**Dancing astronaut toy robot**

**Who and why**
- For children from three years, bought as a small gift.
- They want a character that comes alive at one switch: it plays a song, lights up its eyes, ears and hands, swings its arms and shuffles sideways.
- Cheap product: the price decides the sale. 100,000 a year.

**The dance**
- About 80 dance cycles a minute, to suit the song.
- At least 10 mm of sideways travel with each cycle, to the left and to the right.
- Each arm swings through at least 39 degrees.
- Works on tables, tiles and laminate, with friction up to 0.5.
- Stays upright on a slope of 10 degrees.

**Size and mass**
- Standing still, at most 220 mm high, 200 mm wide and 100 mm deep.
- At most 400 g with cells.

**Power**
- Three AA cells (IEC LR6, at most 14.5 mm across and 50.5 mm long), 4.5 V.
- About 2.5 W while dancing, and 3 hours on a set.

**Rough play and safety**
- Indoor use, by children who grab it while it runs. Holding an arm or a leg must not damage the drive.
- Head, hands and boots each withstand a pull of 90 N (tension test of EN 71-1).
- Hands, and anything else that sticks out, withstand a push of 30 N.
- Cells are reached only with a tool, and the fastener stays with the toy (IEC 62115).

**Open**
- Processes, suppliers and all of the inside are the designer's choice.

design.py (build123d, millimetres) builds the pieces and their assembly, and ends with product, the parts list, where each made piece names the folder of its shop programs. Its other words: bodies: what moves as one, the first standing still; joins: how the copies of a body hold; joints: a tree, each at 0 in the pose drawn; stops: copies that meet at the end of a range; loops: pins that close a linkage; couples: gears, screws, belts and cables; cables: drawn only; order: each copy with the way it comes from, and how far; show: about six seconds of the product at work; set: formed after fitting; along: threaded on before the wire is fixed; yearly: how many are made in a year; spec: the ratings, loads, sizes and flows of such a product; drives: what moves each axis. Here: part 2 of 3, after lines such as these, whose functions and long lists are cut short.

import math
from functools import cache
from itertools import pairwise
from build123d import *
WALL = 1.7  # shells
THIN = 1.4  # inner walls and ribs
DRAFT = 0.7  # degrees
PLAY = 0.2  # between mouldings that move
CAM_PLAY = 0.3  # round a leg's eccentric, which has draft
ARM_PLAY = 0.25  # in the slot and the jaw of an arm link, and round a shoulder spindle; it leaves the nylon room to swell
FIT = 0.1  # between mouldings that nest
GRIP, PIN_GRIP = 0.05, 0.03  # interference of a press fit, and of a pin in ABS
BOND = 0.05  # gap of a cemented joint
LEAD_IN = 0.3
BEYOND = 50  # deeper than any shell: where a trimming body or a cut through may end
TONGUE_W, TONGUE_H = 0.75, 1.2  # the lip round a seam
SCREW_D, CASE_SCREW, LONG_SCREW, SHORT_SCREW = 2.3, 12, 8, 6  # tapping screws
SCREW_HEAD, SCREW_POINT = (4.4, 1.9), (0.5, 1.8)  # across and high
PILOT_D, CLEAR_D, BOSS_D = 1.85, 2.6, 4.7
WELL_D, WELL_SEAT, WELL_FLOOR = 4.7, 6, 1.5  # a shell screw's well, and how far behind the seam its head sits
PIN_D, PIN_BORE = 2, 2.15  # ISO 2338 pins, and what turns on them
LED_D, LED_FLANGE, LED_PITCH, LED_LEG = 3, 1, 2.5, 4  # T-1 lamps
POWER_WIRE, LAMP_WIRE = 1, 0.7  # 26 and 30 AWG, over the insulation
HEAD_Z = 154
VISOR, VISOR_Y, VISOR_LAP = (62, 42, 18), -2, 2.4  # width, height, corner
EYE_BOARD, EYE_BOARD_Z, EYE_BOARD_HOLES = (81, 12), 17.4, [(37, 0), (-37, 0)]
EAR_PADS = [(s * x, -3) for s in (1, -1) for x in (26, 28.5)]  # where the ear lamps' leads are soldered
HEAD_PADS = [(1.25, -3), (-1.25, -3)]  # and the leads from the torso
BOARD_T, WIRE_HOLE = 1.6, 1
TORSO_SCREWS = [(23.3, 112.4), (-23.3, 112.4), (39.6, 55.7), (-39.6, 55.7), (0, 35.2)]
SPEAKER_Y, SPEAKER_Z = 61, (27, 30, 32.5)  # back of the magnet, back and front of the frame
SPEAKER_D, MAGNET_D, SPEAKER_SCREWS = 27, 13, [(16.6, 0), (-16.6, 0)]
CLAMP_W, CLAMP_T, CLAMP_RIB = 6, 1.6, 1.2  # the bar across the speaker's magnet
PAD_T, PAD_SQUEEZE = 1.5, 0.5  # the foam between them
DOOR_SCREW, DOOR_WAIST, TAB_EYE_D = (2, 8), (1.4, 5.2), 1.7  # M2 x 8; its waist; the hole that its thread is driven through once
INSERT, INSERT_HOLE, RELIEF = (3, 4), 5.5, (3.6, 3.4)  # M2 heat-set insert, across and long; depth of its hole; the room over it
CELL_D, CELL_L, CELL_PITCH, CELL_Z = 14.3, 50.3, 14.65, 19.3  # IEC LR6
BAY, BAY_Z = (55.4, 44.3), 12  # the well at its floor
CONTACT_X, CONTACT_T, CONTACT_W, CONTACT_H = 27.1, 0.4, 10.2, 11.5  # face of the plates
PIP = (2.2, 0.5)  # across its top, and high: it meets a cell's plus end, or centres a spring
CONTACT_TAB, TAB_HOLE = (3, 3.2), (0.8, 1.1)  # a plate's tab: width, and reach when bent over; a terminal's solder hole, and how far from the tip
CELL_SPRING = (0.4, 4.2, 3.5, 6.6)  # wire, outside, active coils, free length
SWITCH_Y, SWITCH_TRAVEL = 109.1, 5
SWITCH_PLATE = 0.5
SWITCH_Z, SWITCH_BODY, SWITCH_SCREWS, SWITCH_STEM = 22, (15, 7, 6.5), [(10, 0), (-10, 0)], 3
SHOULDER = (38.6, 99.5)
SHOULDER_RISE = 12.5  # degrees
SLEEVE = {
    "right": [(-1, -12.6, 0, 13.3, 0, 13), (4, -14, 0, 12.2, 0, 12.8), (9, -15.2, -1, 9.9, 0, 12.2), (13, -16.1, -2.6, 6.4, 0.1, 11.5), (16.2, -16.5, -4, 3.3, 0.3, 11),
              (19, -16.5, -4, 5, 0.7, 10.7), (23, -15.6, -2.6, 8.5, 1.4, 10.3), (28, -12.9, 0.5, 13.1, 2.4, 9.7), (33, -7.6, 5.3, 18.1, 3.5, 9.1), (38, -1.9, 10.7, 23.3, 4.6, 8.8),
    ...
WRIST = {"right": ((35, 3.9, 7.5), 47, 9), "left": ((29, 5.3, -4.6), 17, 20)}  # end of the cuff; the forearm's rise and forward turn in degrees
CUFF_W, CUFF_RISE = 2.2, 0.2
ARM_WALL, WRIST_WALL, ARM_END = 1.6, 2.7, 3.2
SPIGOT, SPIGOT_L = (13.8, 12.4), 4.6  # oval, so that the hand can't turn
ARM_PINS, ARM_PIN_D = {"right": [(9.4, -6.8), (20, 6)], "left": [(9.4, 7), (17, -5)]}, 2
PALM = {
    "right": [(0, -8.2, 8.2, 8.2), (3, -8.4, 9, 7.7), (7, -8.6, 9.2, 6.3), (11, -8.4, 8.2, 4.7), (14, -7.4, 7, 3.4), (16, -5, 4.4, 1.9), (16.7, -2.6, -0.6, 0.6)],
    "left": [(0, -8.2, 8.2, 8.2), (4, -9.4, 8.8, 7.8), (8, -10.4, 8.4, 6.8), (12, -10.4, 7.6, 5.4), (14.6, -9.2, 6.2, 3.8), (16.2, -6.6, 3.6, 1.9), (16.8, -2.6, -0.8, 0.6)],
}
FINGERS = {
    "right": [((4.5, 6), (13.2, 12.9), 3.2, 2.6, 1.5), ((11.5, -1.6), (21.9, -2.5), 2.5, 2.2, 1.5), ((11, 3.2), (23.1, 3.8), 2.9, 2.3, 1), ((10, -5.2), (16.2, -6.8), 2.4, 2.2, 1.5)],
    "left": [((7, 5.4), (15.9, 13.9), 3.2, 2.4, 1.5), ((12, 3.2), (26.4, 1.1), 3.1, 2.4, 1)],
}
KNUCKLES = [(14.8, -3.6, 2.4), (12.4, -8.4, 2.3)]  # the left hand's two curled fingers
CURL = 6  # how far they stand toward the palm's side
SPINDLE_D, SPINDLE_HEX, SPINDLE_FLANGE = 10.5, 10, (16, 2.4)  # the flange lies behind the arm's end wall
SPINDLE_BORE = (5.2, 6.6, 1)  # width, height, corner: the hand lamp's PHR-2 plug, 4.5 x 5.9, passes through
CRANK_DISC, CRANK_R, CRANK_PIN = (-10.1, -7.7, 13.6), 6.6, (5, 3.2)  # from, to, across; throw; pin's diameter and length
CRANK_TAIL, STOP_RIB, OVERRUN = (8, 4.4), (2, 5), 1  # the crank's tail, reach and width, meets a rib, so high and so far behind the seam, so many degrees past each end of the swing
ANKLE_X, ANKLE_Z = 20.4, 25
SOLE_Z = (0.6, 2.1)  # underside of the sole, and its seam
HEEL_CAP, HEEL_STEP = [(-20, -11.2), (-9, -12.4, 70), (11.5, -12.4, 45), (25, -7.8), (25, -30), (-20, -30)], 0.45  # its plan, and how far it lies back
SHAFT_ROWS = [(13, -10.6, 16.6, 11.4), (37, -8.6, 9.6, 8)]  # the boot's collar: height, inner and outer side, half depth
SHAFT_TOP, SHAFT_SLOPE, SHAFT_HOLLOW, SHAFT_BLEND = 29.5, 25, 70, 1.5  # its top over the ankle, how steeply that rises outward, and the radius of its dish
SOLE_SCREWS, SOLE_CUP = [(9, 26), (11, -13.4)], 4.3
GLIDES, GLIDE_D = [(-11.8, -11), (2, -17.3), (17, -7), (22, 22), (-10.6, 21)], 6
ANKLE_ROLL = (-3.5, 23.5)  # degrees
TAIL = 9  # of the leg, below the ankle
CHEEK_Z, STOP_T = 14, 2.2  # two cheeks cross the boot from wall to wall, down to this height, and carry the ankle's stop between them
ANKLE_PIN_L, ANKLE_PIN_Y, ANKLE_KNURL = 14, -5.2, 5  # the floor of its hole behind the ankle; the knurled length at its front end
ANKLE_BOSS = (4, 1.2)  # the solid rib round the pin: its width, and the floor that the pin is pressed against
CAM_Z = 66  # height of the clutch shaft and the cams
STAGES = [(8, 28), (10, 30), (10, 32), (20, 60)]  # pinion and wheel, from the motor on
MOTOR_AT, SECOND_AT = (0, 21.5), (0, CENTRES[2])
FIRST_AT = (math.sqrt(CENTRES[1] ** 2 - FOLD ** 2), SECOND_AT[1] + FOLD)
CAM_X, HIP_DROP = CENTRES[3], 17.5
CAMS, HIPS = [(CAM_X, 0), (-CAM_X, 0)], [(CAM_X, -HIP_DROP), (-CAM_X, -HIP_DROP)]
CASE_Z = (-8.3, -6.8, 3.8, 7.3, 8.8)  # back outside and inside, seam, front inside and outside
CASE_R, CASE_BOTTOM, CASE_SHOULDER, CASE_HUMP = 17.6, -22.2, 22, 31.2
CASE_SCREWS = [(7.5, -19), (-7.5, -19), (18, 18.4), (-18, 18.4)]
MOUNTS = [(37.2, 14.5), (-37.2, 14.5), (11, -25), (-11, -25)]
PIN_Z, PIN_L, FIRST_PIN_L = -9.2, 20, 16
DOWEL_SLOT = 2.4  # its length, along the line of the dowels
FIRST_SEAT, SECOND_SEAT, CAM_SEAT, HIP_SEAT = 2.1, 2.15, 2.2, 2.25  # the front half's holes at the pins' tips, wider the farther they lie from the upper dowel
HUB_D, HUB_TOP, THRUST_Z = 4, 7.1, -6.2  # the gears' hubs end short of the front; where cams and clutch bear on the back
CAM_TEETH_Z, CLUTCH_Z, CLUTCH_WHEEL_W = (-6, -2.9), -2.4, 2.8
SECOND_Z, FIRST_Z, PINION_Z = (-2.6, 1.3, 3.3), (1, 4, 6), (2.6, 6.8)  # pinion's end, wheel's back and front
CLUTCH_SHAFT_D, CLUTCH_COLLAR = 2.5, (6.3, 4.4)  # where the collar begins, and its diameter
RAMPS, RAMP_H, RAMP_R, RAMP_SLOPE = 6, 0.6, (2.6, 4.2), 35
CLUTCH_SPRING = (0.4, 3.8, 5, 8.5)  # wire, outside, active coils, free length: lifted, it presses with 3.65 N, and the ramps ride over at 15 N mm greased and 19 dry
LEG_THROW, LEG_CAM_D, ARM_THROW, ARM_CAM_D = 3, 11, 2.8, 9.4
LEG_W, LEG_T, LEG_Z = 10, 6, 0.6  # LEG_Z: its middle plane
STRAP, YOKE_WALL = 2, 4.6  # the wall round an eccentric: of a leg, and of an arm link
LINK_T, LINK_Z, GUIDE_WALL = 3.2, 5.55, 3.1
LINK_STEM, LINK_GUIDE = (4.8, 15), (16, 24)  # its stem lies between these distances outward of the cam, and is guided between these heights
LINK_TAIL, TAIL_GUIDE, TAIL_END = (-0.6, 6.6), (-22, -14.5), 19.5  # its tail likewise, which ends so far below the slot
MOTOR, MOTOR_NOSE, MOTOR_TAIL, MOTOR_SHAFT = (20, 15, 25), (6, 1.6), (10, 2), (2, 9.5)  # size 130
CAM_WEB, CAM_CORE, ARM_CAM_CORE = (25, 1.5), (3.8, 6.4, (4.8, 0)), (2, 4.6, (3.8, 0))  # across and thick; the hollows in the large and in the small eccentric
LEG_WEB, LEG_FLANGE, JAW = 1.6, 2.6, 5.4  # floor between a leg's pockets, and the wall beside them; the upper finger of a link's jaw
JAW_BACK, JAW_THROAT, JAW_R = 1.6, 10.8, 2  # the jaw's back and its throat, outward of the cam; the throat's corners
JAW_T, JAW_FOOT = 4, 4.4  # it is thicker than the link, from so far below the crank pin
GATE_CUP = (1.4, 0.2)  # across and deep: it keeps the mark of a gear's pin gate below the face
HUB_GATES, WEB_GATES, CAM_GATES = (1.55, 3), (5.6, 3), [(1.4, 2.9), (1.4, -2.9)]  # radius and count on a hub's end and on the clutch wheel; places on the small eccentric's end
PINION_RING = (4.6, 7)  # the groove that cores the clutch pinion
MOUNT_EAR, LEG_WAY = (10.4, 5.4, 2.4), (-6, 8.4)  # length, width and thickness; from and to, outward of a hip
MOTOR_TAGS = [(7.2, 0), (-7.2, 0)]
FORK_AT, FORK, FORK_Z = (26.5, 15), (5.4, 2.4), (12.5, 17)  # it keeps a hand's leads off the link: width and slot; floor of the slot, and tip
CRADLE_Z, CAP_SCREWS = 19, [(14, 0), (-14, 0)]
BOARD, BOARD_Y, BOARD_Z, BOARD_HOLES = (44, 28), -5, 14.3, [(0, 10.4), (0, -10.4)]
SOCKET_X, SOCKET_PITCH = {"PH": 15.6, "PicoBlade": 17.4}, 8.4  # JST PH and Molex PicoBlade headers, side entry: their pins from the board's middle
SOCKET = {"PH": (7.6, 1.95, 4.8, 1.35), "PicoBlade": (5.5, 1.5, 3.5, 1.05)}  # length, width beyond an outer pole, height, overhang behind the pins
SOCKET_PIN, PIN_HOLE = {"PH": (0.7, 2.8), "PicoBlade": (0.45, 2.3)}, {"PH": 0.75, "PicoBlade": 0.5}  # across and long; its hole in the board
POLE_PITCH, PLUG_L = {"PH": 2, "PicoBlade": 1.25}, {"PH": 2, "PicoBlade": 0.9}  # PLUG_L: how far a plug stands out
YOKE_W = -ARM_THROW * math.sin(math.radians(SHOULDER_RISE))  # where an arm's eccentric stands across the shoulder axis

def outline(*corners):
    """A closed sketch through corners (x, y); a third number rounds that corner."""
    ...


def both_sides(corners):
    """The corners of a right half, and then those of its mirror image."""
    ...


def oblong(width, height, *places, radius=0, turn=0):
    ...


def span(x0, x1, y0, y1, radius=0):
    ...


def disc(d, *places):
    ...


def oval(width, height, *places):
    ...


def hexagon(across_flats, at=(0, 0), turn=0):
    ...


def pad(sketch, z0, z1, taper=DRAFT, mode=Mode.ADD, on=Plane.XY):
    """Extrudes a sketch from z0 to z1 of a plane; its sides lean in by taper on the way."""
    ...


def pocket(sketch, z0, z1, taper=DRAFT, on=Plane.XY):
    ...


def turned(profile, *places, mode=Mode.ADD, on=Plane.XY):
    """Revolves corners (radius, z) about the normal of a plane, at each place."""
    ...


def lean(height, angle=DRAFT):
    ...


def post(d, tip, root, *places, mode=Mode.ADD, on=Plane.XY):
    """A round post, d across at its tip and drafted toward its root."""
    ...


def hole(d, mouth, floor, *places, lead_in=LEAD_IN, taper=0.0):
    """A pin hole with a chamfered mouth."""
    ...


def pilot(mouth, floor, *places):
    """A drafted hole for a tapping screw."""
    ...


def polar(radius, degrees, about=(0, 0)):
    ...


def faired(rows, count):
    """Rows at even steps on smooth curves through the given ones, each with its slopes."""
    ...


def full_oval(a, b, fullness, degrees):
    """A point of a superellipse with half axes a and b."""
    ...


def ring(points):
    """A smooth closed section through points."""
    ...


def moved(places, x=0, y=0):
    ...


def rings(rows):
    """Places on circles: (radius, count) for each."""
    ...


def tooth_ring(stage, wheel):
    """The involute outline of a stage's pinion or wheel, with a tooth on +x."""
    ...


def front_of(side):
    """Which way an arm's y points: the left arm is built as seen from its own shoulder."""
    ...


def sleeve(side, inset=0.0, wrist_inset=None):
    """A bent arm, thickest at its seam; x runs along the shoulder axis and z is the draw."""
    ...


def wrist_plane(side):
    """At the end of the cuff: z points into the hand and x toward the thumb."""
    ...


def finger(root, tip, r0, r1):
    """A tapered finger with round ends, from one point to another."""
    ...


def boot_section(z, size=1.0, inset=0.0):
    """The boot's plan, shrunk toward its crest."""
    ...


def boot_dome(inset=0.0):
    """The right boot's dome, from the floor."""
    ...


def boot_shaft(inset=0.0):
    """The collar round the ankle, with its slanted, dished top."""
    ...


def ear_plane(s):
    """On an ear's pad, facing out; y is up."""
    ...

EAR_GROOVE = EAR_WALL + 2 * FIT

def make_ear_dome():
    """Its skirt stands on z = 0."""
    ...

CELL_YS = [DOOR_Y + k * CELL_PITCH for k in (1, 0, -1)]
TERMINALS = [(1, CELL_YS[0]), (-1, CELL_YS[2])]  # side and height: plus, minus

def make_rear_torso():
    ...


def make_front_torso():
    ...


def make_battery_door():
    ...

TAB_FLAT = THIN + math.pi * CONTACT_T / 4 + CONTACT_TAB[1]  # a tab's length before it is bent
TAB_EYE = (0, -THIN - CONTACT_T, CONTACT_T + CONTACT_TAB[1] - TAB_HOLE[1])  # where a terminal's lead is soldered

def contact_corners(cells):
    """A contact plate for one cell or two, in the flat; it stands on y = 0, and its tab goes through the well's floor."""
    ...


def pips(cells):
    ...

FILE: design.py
def contact_plate(cells, bent=True):
    """The cells lie toward -z; once the plate is fitted, its tab is bent outward under the well's floor."""
    r, h = PIP[0] / 2, PIP[1]
    with BuildPart() as plate:
        pad(outline(*contact_corners(cells)), 0, CONTACT_T, 0)
        turned([(0, -h), (r, -h), (r + h, 0), (0, 0)], *pips(cells))
        turned([(0, CONTACT_T - h), (r, CONTACT_T - h), (r + h, CONTACT_T), (0, CONTACT_T)], *pips(cells), mode=Mode.SUBTRACT)
        if cells == 1:
            pocket(disc(TAB_HOLE[0], (0, TAB_HOLE[1] - TAB_FLAT)), 0, CONTACT_T, 0)
        if bent:
            leg = split(bisect_by=Plane.XZ.offset(TAB_FLAT - CONTACT_TAB[1]), mode=Mode.PRIVATE)
            split(bisect_by=Plane.XZ.offset(THIN), keep=Keep.BOTTOM)
            corner = Axis((0, -THIN, CONTACT_T), (-1, 0, 0))
            revolve(plate.faces().sort_by(Axis.Y)[0], corner, 90)
            add(leg.moved(Pos(0, TAB_FLAT - CONTACT_TAB[1] - THIN, 0)).rotate(corner, 90))
    return plate.part


def make_terminal_plate():
    return contact_plate(1)


def make_bridge_plate():
    return contact_plate(2)


def coil(spring, length):
    with BuildPart() as tube:
        with BuildSketch():
            Circle(spring[1] / 2)
            Circle(spring[1] / 2 - spring[0], mode=Mode.SUBTRACT)
        extrude(amount=length)
    return tube.part


CELL_SPRING_L = 2 * CONTACT_X - PIP[1] - CELL_L


def make_cell_spring():
    return coil(CELL_SPRING, CELL_SPRING_L)


def make_speaker_clamp():
    with BuildPart() as clamp:
        pad(oblong(2 * SPEAKER_SCREWS[0][0] + CLAMP_W, CLAMP_W, radius=CLAMP_W), 0, -CLAMP_T, 0)
        pad(oblong(2 * SPEAKER_SCREWS[0][0] - CLAMP_W, CLAMP_RIB), -CLAMP_T, -CLAMP_T - CLAMP_RIB, 0)
        pocket(disc(CLEAR_D, *SPEAKER_SCREWS), 0, -CLAMP_T, 0)
    return clamp.part


def pad_corners():
    return both_sides([(MAGNET_D / 2, CLAMP_W / 2, 1), (MAGNET_D / 2, -CLAMP_W / 2, 1)])


def make_speaker_pad():
    """As cut; the clamp squeezes it by a third."""
    with BuildPart() as foam:
        pad(outline(*pad_corners()), 0, PAD_T, 0)
    return foam.part


# ================================================================ arms
def arm_seam(side):
    """The line on which an arm's halves meet, as (x, z): level through the shoulder, then along the arm's middle."""
    (x, _, z), rise, _ = WRIST[side]
    middle = [(r[0], r[2]) for r in SLEEVE[side] if 8 < r[0] < x - 4]
    return [(ARM_END + PLAY, 0), *middle, (x, z), polar(16, rise, (x, z))]


@cache
def under_seam(side, lift=0.0):
    """All that lies under an arm's seam."""
    line = moved(arm_seam(side), y=lift)
    with BuildPart() as body:
        with BuildSketch(Plane.XZ):
            with BuildLine():
                Spline(line, tangents=((1, 0), polar(1, WRIST[side][1])))
                Polyline(line[-1], (90, line[-1][1]), (90, -60), (-40, -60), (-40, lift), line[0])
            make_face()
        extrude(amount=50, both=True)
    return body.part


@cache
def arm_ways(side):
    """The sockets for the hand and for the spindle's hexagon."""
    with BuildPart() as ways:
        pad(oval(*(d + PLAY for d in SPIGOT)), 3, -SPIGOT_L - 2, 0, on=wrist_plane(side))
        pad(hexagon(SPINDLE_HEX + FIT), -3, ARM_END + 1, 0, on=Plane.YZ)
    return ways.part


def arm_half(side, upper):
    way, wrist = 1 if upper else -1, wrist_plane(side)
    seam = Spline(arm_seam(side), tangents=((1, 0), polar(1, WRIST[side][1])))
    pins = [(x, y, seam.intersect(Axis((x, -50, 0), (0, 1, 0)))[0].Y) for x, y in ARM_PINS[side]]
    with BuildPart() as cuff:
        pad(disc(26), -CUFF_W, 0, 0, on=wrist)
        add(sleeve(side, -CUFF_RISE), mode=Mode.INTERSECT)
    with BuildPart() as room:
        add(sleeve(side, ARM_WALL, WRIST_WALL))
        pad(span(ARM_END, 60, -30, 30), -way * 25, way * 35, DRAFT, Mode.INTERSECT)
        for x, y, z in pins:
            post(BOSS_D - 0.5, z - way * 4, z + way * 20, (x, y), mode=Mode.SUBTRACT)
    with BuildPart() as half:
        add(sleeve(side))
        pocket(disc(40), -CUFF_W / 2, 25, 0, on=wrist)
        add(cuff.part)
        pad(span(-lean(25), 60, -30, 30), -way * 25, way * 35, DRAFT, Mode.INTERSECT)
        add(room.part.moved(Pos(-lean(25), 0, 0)), mode=Mode.SUBTRACT)
        add(arm_ways(side), mode=Mode.SUBTRACT)
        add(under_seam(side), mode=Mode.SUBTRACT if upper else Mode.INTERSECT)
        for x, y, z in pins:
            x -= lean(25)
            if upper:
                turned([(0, z + 2), (ARM_PIN_D / 2, z + 2), (ARM_PIN_D / 2, z - 2.7), (ARM_PIN_D / 2 - LEAD_IN, z - 3), (0, z - 3)], (x, y))
            else:
                hole(ARM_PIN_D + FIT, z + 3, z - 5.5, (x, y), lead_in=0)
    return half.part


def make_right_arm_top():
    return arm_half("right", True)


def make_right_arm_bottom():
    return arm_half("right", False)


def make_left_arm_top():
    return arm_half("left", True)


def make_left_arm_bottom():
    return arm_half("left", False)


LAMP_SEAT = 8  # in a hand, from the wrist


@cache
def hand_room():
    """The pocket in a hand, with the socket for its lamp."""
    a, b = (d / 2 - THIN for d in SPIGOT)
    with BuildPart() as room:
        for x, width, height in ((-SPIGOT_L - 1, a, b), (LAMP_SEAT, a - PLAY, 3.6)):
            with BuildSketch(Plane.YZ.offset(x)):
                Ellipse(width, height)
        loft()
        pad(disc(LED_D + FIT), LAMP_SEAT, LAMP_SEAT + 5, 0, on=Plane.YZ)
        pad(disc(2.2, (3.6, 0), (-3.6, 0)), LAMP_SEAT, LAMP_SEAT + 5, 0, on=Plane.YZ)
    return room.part


def hand(side):
    """x runs from the wrist to the fingers, y toward the thumb; z is the draw."""
    with BuildPart() as glove:
        add(Solid.make_loft([ring([(x, (low + high) / 2 + p[0], p[1]) for p in (full_oval((high - low) / 2, half, 2, k) for k in range(-90, 270, 30))])
                             for (x, low, high, half), _ in faired(PALM[side], 12)]))
        for root, tip, r0, r1, blend in FINGERS[side]:
            add(finger((*root, 0), (*tip, 0), r0, r1))
            fillet(glove.new_edges, blend)
        for x, y, r in KNUCKLES if side == "left" else ():
            add(finger((x, y, 0), (x, y, CURL), r, r - PLAY))
        pad(oval(*SPIGOT), 0, -SPIGOT_L, 0, on=Plane.YZ)
        chamfer(glove.faces().sort_by(Axis.X)[0].edges(), LEAD_IN)
        add(hand_room(), mode=Mode.SUBTRACT)
    return glove.part


def make_right_hand():
    return hand("right")


def make_left_hand():
    return hand("left")


@cache
def spindle_bore():
    """The plug goes in at the arm's end, which has a lead-in."""
    width, height, corner = SPINDLE_BORE
    start, end = CRANK_DISC[0] - 1, ARM_END + FIT + SPINDLE_FLANGE[1]
    with BuildPart() as bore:
        for x, grown in ((start, 0), (end - 2 * LEAD_IN, lean(end - start)), (end + 2 * LEAD_IN, 4 * LEAD_IN)):
            with BuildSketch(Plane.YZ.offset(x)):
                RectangleRounded(width + 2 * grown, height + 2 * grown, corner + grown)
        loft(ruled=True)
    return bore.part


def make_shoulder_spindle():
    """Along x from the shoulder's face; the crank pin stands toward +y, and the tail that meets the stops toward -y."""
    inner, outer, across = CRANK_DISC
    r, pin_d, pin_l, reach, width = SPINDLE_D / 2, *CRANK_PIN, *CRANK_TAIL
    with BuildPart() as spindle:
        turned([(0, inner), (r, inner), (reach + width, inner + FIT), (reach + width, outer - FIT), (r, outer), (r, -FIT), (0, -FIT)], on=Plane.YZ)
        with BuildSketch(mode=Mode.PRIVATE) as crank:
            Circle(across / 2)
            SlotCenterPoint((CRANK_R / 2, 0), (CRANK_R, 0), pin_d + 2)
            SlotCenterPoint((-reach / 2, 0), (-reach, 0), width)
            fillet(crank.vertices().filter_by(lambda v: abs(math.hypot(v.X, v.Y) - across / 2) < BOND and v.Y), 1)
        pad(crank.sketch, inner, 0, 0, Mode.INTERSECT, Plane.YZ)
        pad(hexagon(SPINDLE_HEX), -FIT, ARM_END + PLAY, 0, on=Plane.YZ)
        z0, z1, rim = ARM_END + FIT, ARM_END + FIT + SPINDLE_FLANGE[1], SPINDLE_FLANGE[0] / 2
        turned([(0, z0), (r - 0.5, z0), (rim, z0 + FIT), (rim, z1 - FIT), (r - 0.5, z1), (0, z1)], on=Plane.YZ)
        turned([(0, inner + 0.5), (pin_d / 2 + 0.7, inner + 0.5), (pin_d / 2, inner - PLAY), (pin_d / 2, inner - pin_l + LEAD_IN), (pin_d / 2 - LEAD_IN, inner - pin_l), (0, inner - pin_l)],
               (CRANK_R, 0), on=Plane.YZ)
        add(spindle_bore(), mode=Mode.SUBTRACT)
    return spindle.part


# ================================================================ legs and boots
HIP = (-LEG_THROW, -HIP_DROP)  # from the middle of a leg's strap; x is outward
ANKLE = (ANKLE_X - CAM_X - LEG_THROW, ANKLE_Z - CAM_Z)
STOP_X = LEG_W / 2 + lean(SHAFT_TOP + lean(LEG_W / 2, SHAFT_SLOPE) - ANKLE_Z, -ANKLE_ROLL[0])  # the wall in the boot that ends the roll both ways


def make_leg():
    """A strap round the eccentric, a slot for the hip pin, and an eye for the ankle; the same piece left and right."""
    x0, x1, strap = ANKLE[0] - LEG_W / 2, ANKLE[0] + LEG_W / 2, LEG_CAM_D / 2 + PLAY / 2 + STRAP
    slant = ANKLE_ROLL[1] + ANKLE_ROLL[0]
    knee = (x1, ANKLE[1] - lean(LEG_W / 2, slant / 2))
    way = math.degrees(math.atan2(HIP[1], HIP[0]))
    with BuildPart() as leg:
        with BuildSketch(mode=Mode.PRIVATE) as bar:
            Circle(strap)
            add(outline((x0 + PLAY, 0), (x0, -strap), (x0, ANKLE[1] - TAIL, 1), (x1 - lean(knee[1] - ANKLE[1] + TAIL, slant), ANKLE[1] - TAIL, 0.5), (*knee, LEG_W / 2),
                        (x1, -2 * strap), (strap - 2, -3)))
        for s in (1, -1):
            pad(bar.sketch, 0, s * LEG_T / 2)
            pocket(span(x0 + LEG_FLANGE, x1 - LEG_FLANGE, ANKLE[1] + 3.4, -HIP_DROP - LEG_THROW - 3, 1), s * LEG_T / 2, s * LEG_WEB / 2)
            pocket(span(x0 + THIN, x0 + 5.4, ANKLE[1] - TAIL + THIN, ANKLE[1] - 3, 1), s * LEG_T / 2, s * LEG_WEB / 2)
            pocket(span(x0 + LEG_FLANGE, x1 - THIN, -HIP_DROP + LEG_THROW + 3, -strap - FIT, 1), s * LEG_T / 2, s * LEG_WEB / 2)
        r, end = (LEG_CAM_D + CAM_PLAY) / 2, LEG_T / 2
        turned([(0, end), (r + LEAD_IN, end), (r, end - LEAD_IN), (r, LEAD_IN - end), (r + LEAD_IN, -end), (0, -end)], mode=Mode.SUBTRACT)
        pocket(oblong(2 * LEG_THROW + PIN_BORE + 2 * PLAY, PIN_BORE, polar(HIP_DROP, way), radius=PIN_BORE, turn=way), -end, end, 0)
        hole(PIN_BORE, end, -end, ANKLE)
    return leg.part


@cache
def ankle_slot():
    """Where the leg stands in the boot; its outer end is the ankle's stop."""
    with BuildPart() as slot:
        top = SHAFT_TOP + lean(LEG_W / 2, SHAFT_SLOPE)
        pad(span(-LEG_W / 2 - 2.2, STOP_X + lean(top - CHEEK_Z), -LEG_T / 2 - 0.4, LEG_T / 2 + 0.4), CHEEK_Z, 36)
    return slot.part


def ankle_pin_profile():
    r = PIN_D / 2
    return [(0, 0), (r - LEAD_IN, 0), (r, LEAD_IN), (r, ANKLE_PIN_L - FIT), (r - FIT, ANKLE_PIN_L), (0, ANKLE_PIN_L)]


def make_ankle_pin():
    """It is pressed against the floor of its hole; its front end is knurled, and all of the knurl bites into the boot."""
    with BuildPart() as pin:
        turned(ankle_pin_profile())
    return pin.part


@cache
def boot():
    with BuildPart() as heel:
        pad(outline(*HEEL_CAP), -1, ANKLE_Z, -DRAFT)
        add(boot_dome(-1), mode=Mode.INTERSECT)
        add(boot_dome(HEEL_STEP), mode=Mode.SUBTRACT)
    with BuildPart() as room:
        add([boot_dome(WALL + FIT), boot_shaft(THIN + FIT)])
        cheeks = LEG_T / 2 + 0.3 + THIN
        between = [span(x0, x1, THIN - cheeks, cheeks - THIN) for x0, x1 in ((-BEYOND, STOP_X - 1), (STOP_X + STOP_T, BEYOND))]
        pocket(span(-BEYOND, BEYOND, -cheeks, cheeks) - between, CHEEK_Z, 40, -DRAFT)
        pocket(span(-BEYOND, STOP_X, 0.5 - cheeks, cheeks - 0.5), ANKLE_Z - 3, 40, -DRAFT)
        pocket(span(-ANKLE_BOSS[0] / 2, ANKLE_BOSS[0] / 2, ANKLE_PIN_Y - ANKLE_BOSS[1], SHAFT_ROWS[0][3] - 1), ANKLE_Z - 2.4, 40, -DRAFT)
        post(BOSS_D, SOLE_CUP, 30, *SOLE_SCREWS, mode=Mode.SUBTRACT)
    with BuildPart() as shell:
        add(boot_dome())
        add(boot_shaft())
        fillet(shell.new_edges, SHAFT_BLEND)
        add(heel.part, mode=Mode.SUBTRACT)
        split(bisect_by=Plane.XY.offset(SOLE_Z[1]))
        add([room.part, ankle_slot()], mode=Mode.SUBTRACT)
        pocket(disc(PIN_D - PIN_GRIP, (0, ANKLE_Z)), -ANKLE_PIN_Y, -14, 0, on=Plane.XZ)
        for (x, y), depth in zip(SOLE_SCREWS, (14.5, 9)):
            pilot(SOLE_CUP, SOLE_CUP + depth, (x, y))
    return shell.part


def make_right_boot():
    return boot()


def make_left_boot():
    with BuildPart() as left:
        add(mirror(boot(), Plane.YZ, mode=Mode.PRIVATE))
    return left.part


@cache
def sole():
    under, seam = SOLE_Z
    with BuildPart() as plate:
        pad(Face(boot_section(0, inset=PLAY)), under, seam, 0)
        pad(Face(boot_section(0, inset=WALL + 0.4), [boot_section(0, inset=WALL + 1.9)]), seam, seam + TONGUE_H, 0)
        post(WELL_D + 2 * 1.2, SOLE_CUP, seam, *SOLE_SCREWS)
        turned([(0, 0), (GLIDE_D / 2 - under, 0, 1), (GLIDE_D / 2, under), (0, under)], *GLIDES)
        hole(WELL_D, under, SOLE_CUP - THIN, *SOLE_SCREWS)
        hole(CLEAR_D, under, SOLE_CUP, *SOLE_SCREWS, lead_in=0)
    return plate.part


def make_right_sole():
    return sole()


def make_left_sole():
    with BuildPart() as left:
        add(mirror(sole(), Plane.YZ, mode=Mode.PRIVATE))
    return left.part


# ================================================================ gearbox
def on_link(u, w, s=1):
    """A point in the gearbox from its distances along and across the shoulder axis, taken from a cam."""
    x, y = polar(w, SHOULDER_RISE + 90, polar(u, SHOULDER_RISE, (CAM_X, 0)))
    return s * x, y


def case_outline(inset=0.0):
    """Round both cams, with a hump for the motor."""
    r, low = CASE_R - inset, -50

    def touch(degrees, y):
        across, up = polar(1, degrees)
        return CAM_X + (r - y * up) / across, y

    bulge = polar(r / math.cos(math.radians((SHOULDER_RISE - low) / 2)), (SHOULDER_RISE + low) / 2, (CAM_X, 0))
    return outline(*both_sides([(*touch(low, CASE_BOTTOM + inset), 4 - inset), (*bulge, r), (*touch(SHOULDER_RISE, CASE_SHOULDER - inset), 2.6 - inset),
                                (16.8 - inset / 2, CASE_SHOULDER - inset, 2 + inset), (10.5 - inset / 2, CASE_HUMP - inset, 4 - inset)]))


def motor_outline(grown=0.0):
    """The can of a 130 motor, with its two flats."""
    with BuildSketch() as sketch:
        Circle(MOTOR[0] / 2 + grown)
        Rectangle(2 * MOTOR[0], MOTOR[1] + 2 * grown, mode=Mode.INTERSECT)
    return sketch.sketch


FIRST_PIN_Z = CASE_Z[4] - PLAY - FIRST_PIN_L
BOARD_POSTS = moved(BOARD_HOLES, y=BOARD_Y)
CAP_POSTS = moved(CAP_SCREWS, *MOTOR_AT)
MOUNT_FACE = CASE_Z[0] + MOUNT_EAR[2]
FORKS = [(s * FORK_AT[0], FORK_AT[1]) for s in (1, -1)]
CASE_DOWELS = [(0, CASE_BOTTOM + 2.2), (0, CASE_HUMP - 2.2)]


def mount_ears():
    length, width, _ = MOUNT_EAR
    reach = (length - width) / 2
    with BuildSketch() as ears:
        for x, y in MOUNTS:
            add(oblong(length, width, (x - math.copysign(reach, x), y), radius=width) if y > 0 else oblong(width, length, (x, y + reach), radius=width))
    return ears.sketch


@cache
def leg_ways():
    with BuildPart() as ways:
        for s in (1, -1):
            pad(span(*(s * (CAM_X + x) for x in LEG_WAY), CASE_BOTTOM - 1, BOSS_D - HIP_DROP - PLAY), CASE_Z[2] + 1, LEG_Z - LEG_T / 2 - PLAY)
    return ways.part


def link_strips(wider, longer):
    """Strips round the stem and the tail of both links, where these are guided."""
    return [outline(*[on_link(u, w, s) for u, w in ((inner - wider, low - longer), (outer + wider, low - longer), (outer + wider, high + longer), (inner - wider, high + longer))])
            for s in (1, -1) for (inner, outer), (low, high) in ((LINK_STEM, LINK_GUIDE), (LINK_TAIL, TAIL_GUIDE))]


@cache
def link_ways():
    with BuildPart() as ways:
        for strip in link_strips(FIT, 2):
            pad(strip, CASE_Z[3], CASE_Z[2] - 1, -DRAFT)
    return ways.part

def make_rear_case():
    back, floor, seam, _, _ = CASE_Z
    pins = [*CAMS, *HIPS, SECOND_AT]
    with BuildPart() as case:
        pad(case_outline(), seam, back)
        pad(mount_ears(), MOUNT_FACE, back, 0)
        pocket(case_outline(THIN), seam, floor)
        add(leg_ways(), mode=Mode.SUBTRACT)
        post(BOSS_D, PIN_Z - 1.1, back, *pins, (0, 0))
        post(BOSS_D, THRUST_Z - FIT, floor, *CAMS, *HIPS, (0, 0))
        post(BOSS_D, SECOND_Z[0] - PLAY, floor, SECOND_AT)
        post(BOSS_D, FIRST_Z[0] - PLAY, floor, FIRST_AT)
        post(BOSS_D, seam, floor, *CASE_SCREWS)
        post(HUB_D, seam, floor, *CASE_DOWELS)
        post(BOSS_D, PIN_Z + 0.4, back, FIRST_AT)
        hole(PIN_D - PIN_GRIP, THRUST_Z - FIT, PIN_Z, *CAMS, *HIPS)  # the fit keeps the pins upright; the front half and the motor shut them in
        hole(PIN_D - PIN_GRIP, SECOND_Z[0] - PLAY, PIN_Z, SECOND_AT)
        hole(PIN_D - PIN_GRIP, FIRST_Z[0] - PLAY, FIRST_PIN_Z, FIRST_AT)
        hole(CLUTCH_SHAFT_D + PIN_BORE - PIN_D, THRUST_Z - FIT, PIN_Z - FIT, (0, 0))
        pilot(seam, floor, *CASE_SCREWS)
        lower, upper = CASE_DOWELS
        hole(ARM_PIN_D + FIT, seam, seam - 4, upper)
        for grown, depth, taper in ((0, 4, 0), (2 * LEAD_IN, LEAD_IN, 45)):
            pocket(oblong(ARM_PIN_D + FIT + grown, DOWEL_SLOT + grown, lower, radius=DOWEL_SLOT), seam, seam - depth, taper)
        pocket(disc(CLEAR_D, *MOUNTS), MOUNT_FACE, back, 0)
    return case.part


def make_front_case():
    _, _, seam, floor, front = CASE_Z
    pins, end = [*CAMS, *HIPS, SECOND_AT], PIN_Z + PIN_L + FIT
    with BuildPart() as guides:
        for strip in link_strips(GUIDE_WALL, 0):
            pad(strip, seam, floor + 0.5, 0)
        pad(case_outline(THIN / 2), seam, front, 0, Mode.INTERSECT)
    with BuildPart() as case:
        pad(case_outline(), seam, front)
        pocket(case_outline(THIN), seam, floor)
        add(guides.part)
        add(link_ways(), mode=Mode.SUBTRACT)
        post(BOSS_D, seam, floor, *HIPS, *CASE_SCREWS)
        post(HUB_D, seam, floor, *CASE_DOWELS)
        turned([(0, seam), (ARM_PIN_D / 2, seam), (ARM_PIN_D / 2, seam - 2.2), (ARM_PIN_D / 2 - LEAD_IN, seam - 2.5), (0, seam - 2.5)], *CASE_DOWELS)
        post(BOSS_D, end + 1, front, *pins, (0, 0))
        post(BOSS_D, BOARD_Z, front, *BOARD_POSTS)
        post(BOSS_D, CRADLE_Z, front, *CAP_POSTS)
        pad(oblong(2 * CAP_SCREWS[0][0], THIN, MOTOR_AT), front, CRADLE_Z - 1)
        pad(oblong(FORK[0], THIN, *FORKS), front, FORK_Z[1])
        pocket(oblong(FORK[1], 2 * THIN, *FORKS), FORK_Z[1], FORK_Z[0])
        pad(Pos(*MOTOR_AT) * motor_outline(THIN + FIT), CRADLE_Z, front, -DRAFT)
        pocket(Pos(*MOTOR_AT) * motor_outline(FIT), front, CRADLE_Z, -DRAFT)
        hole(MOTOR_NOSE[0] + FIT, front, floor, MOTOR_AT)
        hole(CAM_SEAT, floor, end, *CAMS)
        hole(HIP_SEAT + 2 * lean(end - seam), seam, end, *HIPS, taper=DRAFT)
        hole(SECOND_SEAT, floor, end, SECOND_AT)
        hole(FIRST_SEAT, floor, front, FIRST_AT)
        hole(CLUTCH_SHAFT_D + PIN_BORE - PIN_D, floor, end + FIT, (0, 0))
        hole(CLEAR_D + FIT, seam, front, *CASE_SCREWS, lead_in=0, taper=1)
        pilot(BOARD_Z, floor, *BOARD_POSTS)
        pilot(CRADLE_Z, front, *CAP_POSTS)
    return case.part


def make_motor_cap():
    """About the motor's axis; z as in the gearbox."""
    tail = CASE_Z[4] + MOTOR[2]
    with BuildPart() as cap:
        pad(motor_outline(THIN + FIT), tail + THIN, CRADLE_Z, -DRAFT)
        pad(oblong(2 * CAP_SCREWS[0][0] + 5.4, 5.4, radius=3), CRADLE_Z, CRADLE_Z + THIN, 0)
        pocket(motor_outline(FIT), tail, CRADLE_Z, -DRAFT)
        hole(MOTOR_TAIL[0] + PLAY, tail, tail + THIN)
        pocket(oblong(2 * MOTOR_TAGS[0][0] + 2.6, 4.4), tail, tail + THIN, 0)
        pocket(disc(CLEAR_D, *CAP_SCREWS), CRADLE_Z, CRADLE_Z + THIN, 0)
    return cap.part


def make_motor_pinion():
    with BuildPart() as pinion:
        pad(tooth_ring(0, False), *PINION_Z, 0)
        hole(MOTOR_SHAFT[0] - GRIP, PINION_Z[1], PINION_Z[0], lead_in=FIT)
    return pinion.part


def gate_cups(face, places):
    hole(GATE_CUP[0], face, face - GATE_CUP[1], *places, lead_in=0, taper=30)


def compound_gear(stage, levels):
    """A stage's wheel with the next stage's pinion behind it."""
    end, back, front = levels
    with BuildPart() as gear:
        pad(tooth_ring(stage, True), back, front, 0)
        pad(tooth_ring(stage + 1, False), back, end, 0)
        post(HUB_D, HUB_TOP, front)
        hole(PIN_BORE, end, HUB_TOP, lead_in=PLAY)
        gate_cups(HUB_TOP, rings([HUB_GATES]))
    return gear.part


def make_first_gear():
    return compound_gear(0, FIRST_Z)


def make_second_gear():
    return compound_gear(1, SECOND_Z)


def ramps(mode, grown=0.0):
    """The clutch's face teeth."""
    crest, foot = (PLAY + lean(height, 90 - RAMP_SLOPE) * way for height, way in ((grown, -1), (RAMP_H + FIT, 1)))
    section = outline((-foot, -FIT), (-crest, RAMP_H + grown), (crest, RAMP_H + grown), (foot, -FIT))
    for k in range(RAMPS):
        out = (*polar(1, 360 * k / RAMPS), 0)
        pad(section, RAMP_R[0] - 2 * grown, RAMP_R[1] + 2 * grown, 0, mode, Plane((0, 0, CLUTCH_Z), x_dir=(-out[1], out[0], 0), z_dir=out))


def make_clutch_wheel():
    with BuildPart() as wheel:
        pad(tooth_ring(2, True), CLUTCH_Z, CLUTCH_Z + CLUTCH_WHEEL_W, 0)
        ramps(Mode.SUBTRACT, BOND)
        hole(CLUTCH_SHAFT_D + PIN_BORE - PIN_D, CLUTCH_Z, CLUTCH_Z + CLUTCH_WHEEL_W, lead_in=PLAY)
        gate_cups(CLUTCH_Z + CLUTCH_WHEEL_W, rings([WEB_GATES]))
    return wheel.part


def make_clutch_pinion():
    with BuildPart() as pinion:
        pad(tooth_ring(3, False), CLUTCH_Z, THRUST_Z, 0)
        ramps(Mode.ADD)
        pocket(disc(PINION_RING[1]) - disc(PINION_RING[0]), THRUST_Z, CLUTCH_Z - 2, 0)
        hole(CLUTCH_SHAFT_D - GRIP, CLUTCH_Z, THRUST_Z, lead_in=PLAY)
    return pinion.part


def clutch_shaft_profile():
    r, (at, d), end = CLUTCH_SHAFT_D / 2, CLUTCH_COLLAR, PIN_Z + PIN_L
    return [(0, PIN_Z), (r - LEAD_IN, PIN_Z), (r, PIN_Z + LEAD_IN), (r, at), (d / 2, at), (d / 2, HUB_TOP), (r, HUB_TOP), (r, end - LEAD_IN), (r - LEAD_IN, end), (0, end)]


def make_clutch_shaft():
    """Knurled where the pinion is pressed on; its collar seats the spring."""
    with BuildPart() as shaft:
        turned(clutch_shaft_profile())
    return shaft.part


CLUTCH_SPRING_L = CLUTCH_COLLAR[0] - CLUTCH_Z - CLUTCH_WHEEL_W


def make_clutch_spring():
    return coil(CLUTCH_SPRING, CLUTCH_SPRING_L)


def make_cam_wheel():
    """A wheel with two eccentrics toward +x: the large one carries a leg, the small one drives an arm link."""
    back, front = CAM_TEETH_Z
    leg_back, leg_front = LEG_Z - LEG_T / 2 - FIT, LEG_Z + LEG_T / 2 + FIT
    with BuildPart() as wheel:
        pad(tooth_ring(3, True), back, front, 0)
        pocket(disc(CAM_WEB[0]), back, front - CAM_WEB[1], 0)
        post(BOSS_D + 0.5, THRUST_Z, front)
        pad(disc(LEG_CAM_D + 2, (LEG_THROW, 0)), front, leg_back, 0)
        for d, throw, z0, z1 in ((LEG_CAM_D, LEG_THROW, leg_back, leg_front), (ARM_CAM_D, ARM_THROW, leg_front, HUB_TOP)):
            turned([(0, z0), (d / 2 + lean(z1 - z0) / 2, z0), (d / 2 - lean(z1 - z0) / 2, z1 - LEAD_IN), (d / 2 - LEAD_IN, z1), (0, z1)], (throw, 0))
        pocket(oblong(*CAM_CORE, radius=CAM_CORE[0]), back, leg_front - THIN)
        pocket(oblong(*ARM_CAM_CORE, radius=ARM_CAM_CORE[0]), HUB_TOP, leg_front)
        gate_cups(HUB_TOP, CAM_GATES)
        hole(PIN_BORE, THRUST_Z, HUB_TOP, lead_in=0)
        hole(PIN_BORE + LEAD_IN, THRUST_Z, front, lead_in=PLAY)
    return wheel.part


SHOULDER_W = polar(math.dist(SHOULDER, (CAM_X, CAM_Z)), math.degrees(math.atan2(SHOULDER[1] - CAM_Z, SHOULDER[0] - CAM_X)) - SHOULDER_RISE)[1]


def make_arm_link():
    """x runs along the shoulder axis from the cam, y along its stroke: a tail, a cross slot for the eccentric, a stem, and a jaw for the crank pin."""
    (inner, outer), (tail_in, tail_out), slot, jaw = LINK_STEM, LINK_TAIL, ARM_CAM_D + ARM_PLAY, CRANK_PIN[0] + ARM_PLAY
    half, run = slot / 2 + YOKE_WALL, ARM_THROW + PLAY
    over, under, end, top = YOKE_W + half, YOKE_W - half, YOKE_W - TAIL_END, SHOULDER_W + jaw / 2 + JAW
    with BuildPart() as link:
        with BuildSketch(mode=Mode.PRIVATE) as plate:
            add(outline((-run, under), (tail_in, under, 2), (tail_in, end, 1), (tail_out, end, 1), (tail_out, under, 2), (outer - 4, under + 2.4, 6), (outer, YOKE_W + 5, 12),
                        (outer, top, 2), (JAW_BACK, top, 7), (JAW_BACK, SHOULDER_W - 2, 3), (inner, SHOULDER_W - JAW_FOOT, 1.5), (inner, over, 3), (-run, over)))
            add(disc(2 * half, (-run, YOKE_W)))
            add(oblong(slot + 2 * run, slot, (0, YOKE_W), radius=slot), mode=Mode.SUBTRACT)
            add(span(JAW_THROAT, outer + jaw, SHOULDER_W - jaw / 2, SHOULDER_W + jaw / 2, JAW_R), mode=Mode.SUBTRACT)
        pad(plate.sketch, -LINK_T / 2, LINK_T / 2, 0)
        pad(plate.sketch & span(0, outer + 1, SHOULDER_W - JAW_FOOT + PLAY, top + 1), -JAW_T / 2, JAW_T / 2, 0)
        mouths = [e for e in link.edges().filter_by(Plane.XY) if abs(e.center().Y - SHOULDER_W) < jaw / 2 + BOND and JAW_THROAT - BOND < e.center().X < outer - BOND]
        chamfer(mouths, PLAY)
    return link.part


# Only the two hands, whose pins are alike, share a kind of plug. Each pair of leads takes the outer poles, so a narrower plug closes no circuit in a wider header.
# each header: what it feeds; side of the board, place along it, series and poles
HEADERS = {"battery": (1, -1, "PH", 4), "speaker": (1, 0, "PicoBlade", 2), "left hand": (1, 1, "PH", 2),
           "motor": (-1, -1, "PH", 3), "head": (-1, 0, "PicoBlade", 3), "right hand": (-1, 1, "PH", 2)}


def pole_places(series, poles):
    """From a header's middle, pin 1 first."""
    return [(n - (poles - 1) / 2) * POLE_PITCH[series] for n in range(poles)]


def header_pins(name):
    s, k, series, poles = HEADERS[name]
    return [(s * SOCKET_X[series], k * SOCKET_PITCH + s * y) for y in pole_places(series, poles)]


def make_main_board():
    with BuildPart() as board:
        pad(oblong(*BOARD, radius=2), 0, BOARD_T, 0)
        pocket(disc(CLEAR_D + FIT, *BOARD_HOLES), 0, BOARD_T, 0)
        for name, (_, _, series, _) in HEADERS.items():
            pocket(disc(PIN_HOLE[series], *header_pins(name)), 0, BOARD_T, 0)
    return board.part


# ================================================================ bought parts
def pan_screw(d, length, head_d, head_h, point):
    """With a cross recess; the head bears on z = 0."""
    with BuildPart() as screw:
        turned([(0, -length), (point[0] / 2, -length), (d / 2, point[1] - length), (d / 2, 0), (head_d / 2, 0), (head_d / 2, head_h, 0.42 * head_h), (0, head_h)])
        for turn in (0, 90):
            pocket(oblong(0.58 * head_d, 0.5, turn=turn), head_h, head_h - 0.9, 8)
    return screw.part


def make_case_screw():
    return pan_screw(SCREW_D, CASE_SCREW, *SCREW_HEAD, SCREW_POINT)


def make_long_screw():
    return pan_screw(SCREW_D, LONG_SCREW, *SCREW_HEAD, SCREW_POINT)


def make_short_screw():
    return pan_screw(SCREW_D, SHORT_SCREW, *SCREW_HEAD, SCREW_POINT)


def make_door_screw():  # head of ISO 7045 M2
    with BuildPart() as screw:
        add(pan_screw(*DOOR_SCREW, 4, 1.6, (1.5, 0.25)))
        pocket(disc(2 * DOOR_SCREW[0]) - disc(DOOR_WAIST[0]), 0, -DOOR_WAIST[1], 0)
    return screw.part


def make_door_insert():
    with BuildPart() as insert:
        pad(disc(INSERT[0]), 0, -INSERT[1], 0)
        hole(DOOR_SCREW[0], 0, -INSERT[1], lead_in=0)
    return insert.part


def dowel(length):  # ISO 2338
    with BuildPart() as pin:
        Cylinder(PIN_D / 2, length, align=(Align.CENTER, Align.CENTER, Align.MIN))
        chamfer(pin.edges().filter_by(GeomType.CIRCLE), 0.2)
    return pin.part


def make_long_pin():
    return dowel(PIN_L)


def make_short_pin():
    return dowel(FIRST_PIN_L)


def make_cell():  # IEC LR6
    with BuildPart() as cell:
        turned([(0, 0), (CELL_D / 2, 0, 0.5), (CELL_D / 2, CELL_L - 1.2, 0.5), (2.55, CELL_L - 1.2), (2.55, CELL_L), (0, CELL_L)])
    return cell.part


def make_lamp():
    with BuildPart() as lamp:
        turned([(0, 0), (1.9, 0), (1.9, LED_FLANGE), (LED_D / 2, LED_FLANGE), (LED_D / 2, 5.16, 1.4), (0, 5.16)])
        pad(oblong(0.5, 0.5, (LED_PITCH / 2, 0), (-LED_PITCH / 2, 0)), 0, -LED_LEG, 0)
    return lamp.part


def make_motor():
    """The can; its face is z = 0 and its shaft points to -z."""
    with BuildPart() as can:
        pad(motor_outline(), 0, MOTOR[2], 0)
        pad(disc(MOTOR_NOSE[0]), 0, -MOTOR_NOSE[1], 0)
        pad(disc(MOTOR_TAIL[0]), MOTOR[2], MOTOR[2] + MOTOR_TAIL[1], 0)
        pad(oblong(0.4, 2, *MOTOR_TAGS), MOTOR[2], MOTOR[2] + 3, 0)
        hole(MOTOR_SHAFT[0] + BOND, -MOTOR_NOSE[1], MOTOR[2], lead_in=0)
    return can.part


def make_motor_shaft():
    with BuildPart() as shaft:
        pad(disc(MOTOR_SHAFT[0]), -MOTOR_SHAFT[1], MOTOR[2] - BOND, 0)
        chamfer(shaft.edges().filter_by(GeomType.CIRCLE), 0.2)
    return shaft.part


SPEAKER_TAGS = [(2.5, -9.5), (-2.5, -9.5)]


def make_speaker():
    magnet, back, face = SPEAKER_Z
    r = SPEAKER_D / 2
    with BuildPart() as speaker:
        turned([(0, magnet), (MAGNET_D / 2, magnet), (MAGNET_D / 2, back), (r, back), (r, face), (r - 1.5, face), (4, face - 1.5), (0, face - 0.8)])
        pad(oblong(2.4, 2, *SPEAKER_TAGS), back, back - 0.8, 0)
    return speaker.part


SWITCH_TAGS, SWITCH_TAG_L = [(-4.5, 0), (0, 0), (4.5, 0)], 3.5


def make_switch():
    """z = 0 is the face of its mounting plate."""
    width, height, depth = SWITCH_BODY
    with BuildPart() as body:
        pad(oblong(2 * SWITCH_SCREWS[0][0] + 4.6, height, radius=1), 0, -SWITCH_PLATE, 0)
        pad(oblong(width, height), -SWITCH_PLATE, -depth, 0)
        pad(oblong(0.5, 1.8, *SWITCH_TAGS), -depth, -depth - SWITCH_TAG_L, 0)
        pocket(disc(CLEAR_D, *SWITCH_SCREWS), 0, -SWITCH_PLATE, 0)
        pocket(oblong(SWITCH_STEM + SWITCH_TRAVEL + FIT, SWITCH_STEM + FIT), 0, -3, 0)
    return body.part


def make_switch_stem():
    with BuildPart() as stem:
        pad(oblong(SWITCH_STEM, SWITCH_STEM), -3 + BOND, 4.5, 0)
    return stem.part


def side_header(series, poles):
    """It stands on z = 0, with its pins at x = 0 and its mouth toward +x."""
    (length, beyond, height, behind), (pin_d, pin_l), places = SOCKET[series], SOCKET_PIN[series], pole_places(series, poles)
    half = places[-1] + beyond
    with BuildPart() as header:
        pad(span(-behind, length - behind, -half, half), 0, height, 0)
        pocket(span(1.4, length, 0.55 - half, half - 0.55), 0.6, height - 0.6, 0)
        pocket(span(2.4, length, -0.6, 0.6), 1, height, 0)
        pad(disc(pin_d, *[(0, y) for y in places]), 0, -pin_l, 0)
    return header.part


def keyed_plug(series, poles):  # with the key that polarises it
    length, beyond, height, behind = SOCKET[series]
    mouth, half = length - behind, pole_places(series, poles)[-1] + beyond
    with BuildPart() as plug:
        pad(span(1.4, mouth, 0.54 - half, half - 0.54), 0.6, height - 0.6, 0)
        pad(span(2.5, mouth, -0.5, 0.5), 1, height - FIT, 0)
        pad(span(mouth, mouth + PLUG_L[series], -half, half), LEAD_IN, height, 0)
    return plug.part


def make_header():  # JST S2B-PH-K-S
    return side_header("PH", 2)


def make_plug():  # JST PHR-2
    return keyed_plug("PH", 2)


def make_three_pole_header():  # JST S3B-PH-K-S
    return side_header("PH", 3)


def make_three_pole_plug():  # JST PHR-3
    return keyed_plug("PH", 3)


def make_four_pole_header():  # JST S4B-PH-K-S
    return side_header("PH", 4)


def make_four_pole_plug():  # JST PHR-4
    return keyed_plug("PH", 4)


def make_small_header():  # Molex 53048-0210
    return side_header("PicoBlade", 2)


def make_small_plug():  # Molex 51021-0200
    return keyed_plug("PicoBlade", 2)


def make_small_three_pole_header():  # Molex 53048-0310
    return side_header("PicoBlade", 3)


def make_small_three_pole_plug():  # Molex 51021-0300
    return keyed_plug("PicoBlade", 3)


# ================================================================ where the pieces stand
BACK = Plane.XZ.location
FRONT = Plane((0, 0, 0), x_dir=(-1, 0, 0), z_dir=(0, 1, 0)).location
HEAD_BACK, HEAD_FRONT = Pos(0, 0, HEAD_Z) * BACK, Pos(0, 0, HEAD_Z) * FRONT
GEARBOX = Pos(0, 0, CAM_Z) * FRONT
MAIN_BOARD = GEARBOX * Pos(0, BOARD_Y, BOARD_Z)
EYE_PLATE = HEAD_FRONT * Pos(0, VISOR_Y, EYE_BOARD_Z)
MOTOR_FACE = GEARBOX * Pos(*MOTOR_AT, CASE_Z[4])
SWITCH_FACE = BACK * Pos(0, SWITCH_Y, SWITCH_Z)
OVER = Rot(180, 0, 0)
SIDES = {"right": 1, "left": -1}
CELL_WAYS = list(zip(CELL_YS, (1, -1, 1)))  # each cell's height, and the side of its plus end


def ear_place(s):
    return HEAD_BACK * ear_plane(s).offset(FIT).location


def ear_lamp_place(s):
    return ear_place(s) * Pos(0, 0, -EAR_GROOVE - THIN - LED_FLANGE) * Rot(0, 0, 90)


def shoulder_place(s):
    along, up = polar(1, SHOULDER_RISE)
    return Plane((s * SHOULDER[0], 0, SHOULDER[1]), x_dir=(s * along, 0, up), z_dir=(-s * up, 0, along)).location


def hand_place(side):
    wrist = wrist_plane(side)
    return shoulder_place(SIDES[side]) * Plane(wrist.origin, x_dir=wrist.z_dir, z_dir=wrist.y_dir).location


def hand_lamp_place(side):
    return hand_place(side) * Pos(LAMP_SEAT - LED_FLANGE, 0, 0) * Rot(0, 90, 0)


def facing_out(s):
    """For a leg or a link, whose x points away from the middle."""
    return BACK if s > 0 else FRONT


def boot_place(s):
    return Pos(s * ANKLE_X, LEG_Z, 0)


def contact_place(s, y):
    return BACK * Plane((s * CONTACT_X, y, BAY_Z), x_dir=(0, s, 0), z_dir=(s, 0, 0)).location


def cell_place(y, s, start):
    return BACK * Plane((s * (start - CONTACT_X), y, CELL_Z), x_dir=(0, 1, 0), z_dir=(s, 0, 0)).location


def header_place(name):
    s, k, series, _ = HEADERS[name]
    return MAIN_BOARD * Pos(s * SOCKET_X[series], k * SOCKET_PITCH, BOARD_T) * Rot(0, 0, 90 - 90 * s)


def meshing(stage, pinion_at, wheel_at, wheel_turn):
    """How far a pinion is turned to mesh with its wheel."""
    pinion, wheel = STAGES[stage]
    line = math.degrees(math.atan2(wheel_at[1] - pinion_at[1], wheel_at[0] - pinion_at[0]))
    return (line + (wheel * (line + 180 - wheel_turn) - 180) / pinion) % (360 / pinion)


CLUTCH_TURN = meshing(3, (0, 0), CAMS[0], 0)
SECOND_TURN = meshing(2, SECOND_AT, (0, 0), CLUTCH_TURN)
FIRST_TURN = meshing(1, FIRST_AT, SECOND_AT, SECOND_TURN)
MOTOR_TURN = meshing(0, MOTOR_AT, FIRST_AT, FIRST_TURN)
CLUTCH = GEARBOX * Rot(0, 0, CLUTCH_TURN)


# ================================================================ leads, and words of the product
PAIR_GAP = 0.6  # each lead of a pair from the pair's middle


def point(place, x=0.0, y=0.0, z=0.0):
    return [round(v, 3) for v in (place * Pos(x, y, z)).position]


def heading(place, x, y, z):
    return [round(v, 4) for v in (place * Pos(x, y, z)).position - place.position]


def wire(d, colour, start, leaves, between, end, arrives, moving=("torso", 0)):
    """A lead from one terminal to another; its last points may lie on a body that moves."""
    points = [start, *between, end]
    ways = [leaves, *[[round(v, 3) for v in ((Vector(b) - Vector(a)).normalized() + (Vector(c) - Vector(b)).normalized()).normalized()]
                      for a, b, c in zip(points, points[1:], points[2:])], arrives]
    bodies = ["torso"] * (len(points) - moving[1]) + [moving[0]] * moving[1]
    return {"d": d, "finish": f"{colour} plastic", "through": [[body, list(p), list(w)] for body, p, w in zip(bodies, points, ways)]}


def from_plug(name, pole, d, between, end, arrives, moving=("torso", 0)):
    """Pole -1 is the red lead, on pin 1; pole 1 the black one, on the last pin."""
    place, (_, _, series, poles) = header_place(name), HEADERS[name]
    length, _, height, behind = SOCKET[series]
    start = point(place, length - behind + PLUG_L[series], pole * pole_places(series, poles)[-1], height / 2)
    return wire(d, "red" if pole < 0 else "black", start, heading(place, 1, 0, 0), between, end, arrives, moving)


def beside(route, x=0.0, y=0.0, z=0.0):
    return [[p[0] + x, p[1] + y, p[2] + z] for p in route]


def battery_leads():
    tabs = [point(contact_place(s, y), *TAB_EYE) for s, y in TERMINALS]
    common, on = (point(SWITCH_FACE, *tag, -SWITCH_BODY[2] - SWITCH_TAG_L) for tag in (SWITCH_TAGS[1], SWITCH_TAGS[0]))
    return [wire(POWER_WIRE, "red", tabs[0], [0, 0.5, 0.87], [[26, -8.4, 96], [14, -6, 103], [4.5, -4.5, 108]], common, [0, -1, 0]),
            from_plug("battery", -1, POWER_WIRE, [[-33.5, 20, 57], [-33, 19, 76], [-24, 19, 94], [-13, 8, 105], [-5.5, -4, 108.6]], on, [0, -1, 0]),
            from_plug("battery", 1, POWER_WIRE, [[-31, 15.5, 56], [-38.5, 10, 61.5], [-40.5, 0, 63], [-40, -7.6, 62.5], [-34.5, -9.7, 61]], tabs[1], [0.96, -0.28, 0])]


def motor_leads():
    near, far = (point(MOTOR_FACE, *tag, MOTOR[2] + 2.6) for tag in MOTOR_TAGS[::-1])
    return [from_plug("motor", -1, POWER_WIRE, [[30, 21, 57], [27, 27, 69], [18, 30, 81], [14, 35, 86.5]], near, [-1, 0, 0]),
            from_plug("motor", 1, POWER_WIRE, [[32, 21, 55], [28, 28, 66], [16, 31.5, 77], [9, 36.3, 80.5], [-3, 36.5, 81.5]], far, [-0.5, 0, 0.87])]


def speaker_leads():
    """They hang in a loop in the belly, so that the front shell can lie beside the toy while they are plugged in."""
    loop = [[-29.5, 20, 58.5], [-28, 17, 50], [-19, 14, 42.5], [0, 13, 41], [18, 13.5, 41.5], [24, 19, 45], [17, 23, 46], [7, 22.5, 48]]
    return [from_plug("speaker", pole, LAMP_WIRE, beside(loop, z=pole * PAIR_GAP), point(FRONT, tag[0], SPEAKER_Y + tag[1], SPEAKER_Z[1] - 0.8), [0, 1, 0])
            for pole, tag in zip((1, -1), SPEAKER_TAGS)]


def head_leads():
    route = [[33, 17.5, 69], [31, 19, 82], [21, 17, 99], [8, 6, 106], [0, 0, 116], [0, 2, 134], [0, 8, 146]]
    leads = [from_plug("head", pole, LAMP_WIRE, beside(route, x=pole * PAIR_GAP), point(EYE_PLATE, *pad_at), [0, 1, 0]) for pole, pad_at in zip((-1, 1), HEAD_PADS)]
    for (x, y), pole in zip(EAR_PADS, (-1, 1, -1, 1)):
        lamp = ear_lamp_place(-1 if x > 0 else 1)
        leads.append(wire(LAMP_WIRE, "red" if pole < 0 else "black", point(EYE_PLATE, x, y), [0, -1, 0], [], point(lamp, pole * LED_PITCH / 2, 0, -LED_LEG), heading(lamp, 0, 0, 1)))
    return leads


def hand_leads(side):
    """Through the hollow spindle, where they take up the arm's swing by twisting."""
    s, shoulder, lamp = SIDES[side], shoulder_place(SIDES[side]), hand_lamp_place(side)
    middle = [(x, y * front_of(side), (low + high) / 2) for x, low, _, high, y, _ in SLEEVE[side] if 12 < x < 20][::2]
    leads = []
    for pole in (-1, 1):
        z = s * pole * PAIR_GAP
        route = [*beside([[s * 26, 18, 74], [s * FORK_AT[0], sum(FORK_Z) / 2, CAM_Z + FORK_AT[1]], [s * 24.5, 13, 91], [s * 12.5, 10.5, 100], [s * 11.5, 3, 99.5]], x=s * z, z=z),
                 *[point(shoulder, *p[:2], p[2] + z) for p in ((-14, 0, 0), (-4, 0, 0), (6, 0, 0), *middle)], point(hand_place(side), -SPIGOT_L - 1, 0, -z)]
        leads.append(from_plug(f"{side} hand", pole, LAMP_WIRE, route, point(lamp, s * pole * LED_PITCH / 2, 0, -LED_LEG), heading(lamp, 0, 0, 1), (f"{side} arm", len(middle) + 3)))
    return leads


def stance(cam):
    """The ankles' angles that keep both soles flat on the floor at an angle of the cams."""
    out, down = polar(LEG_THROW, cam)
    swings, ankles = {}, {}
    for s in (1, -1):
        swings[s] = math.degrees(math.atan2(-out, HIP_DROP - s * down) + math.atan2(LEG_THROW, HIP_DROP))
        ankles[s] = polar(math.hypot(*ANKLE), math.degrees(math.atan2(*ANKLE[::-1])) + swings[s], (CAM_X + out, -s * down))
    tilt = math.degrees(math.atan2(ankles[1][1] - ankles[-1][1], ankles[1][0] + ankles[-1][0]))
    return {"right ankle": round(swings[1] - tilt, 2), "left ankle": round(swings[-1] + tilt, 2)}


def copies(name, first, last=None):
    return [f"{name}-{k}" for k in range(first, (last or first) + 1)]


def put(names, way=None, travel=40, **more):
    return {"put": [names] if isinstance(names, str) else names, **({"from": list(way), "travel": travel} if way else {}), **more}


def moulded(folder, material="ABS", finish="white plastic"):
    return {"folder": folder, "material": material, "finish": finish}


if __name__ == "__main__":
    case_screw, long_screw, short_screw = make_case_screw(), make_long_screw(), make_short_screw()
    long_pin, ankle_pin, lamp = make_long_pin(), make_ankle_pin(), make_lamp()
    dome, spindle, leg, link, cam_wheel = make_ear_dome(), make_shoulder_spindle(), make_leg(), make_arm_link(), make_cam_wheel()
    terminal, bridge, cell_spring, cell, header, plug = make_terminal_plate(), make_bridge_plate(), make_cell_spring(), make_cell(), make_header(), make_plug()
    assembly = Compound(children=[
        BACK * make_rear_torso(),  # Rear torso-1
        FRONT * make_front_torso(),  # Front torso-1
        *[BACK * Pos(*p, WELL_SEAT) * long_screw for p in TORSO_SCREWS],  # Torso screw
        BACK * make_battery_door(),  # Battery door-1
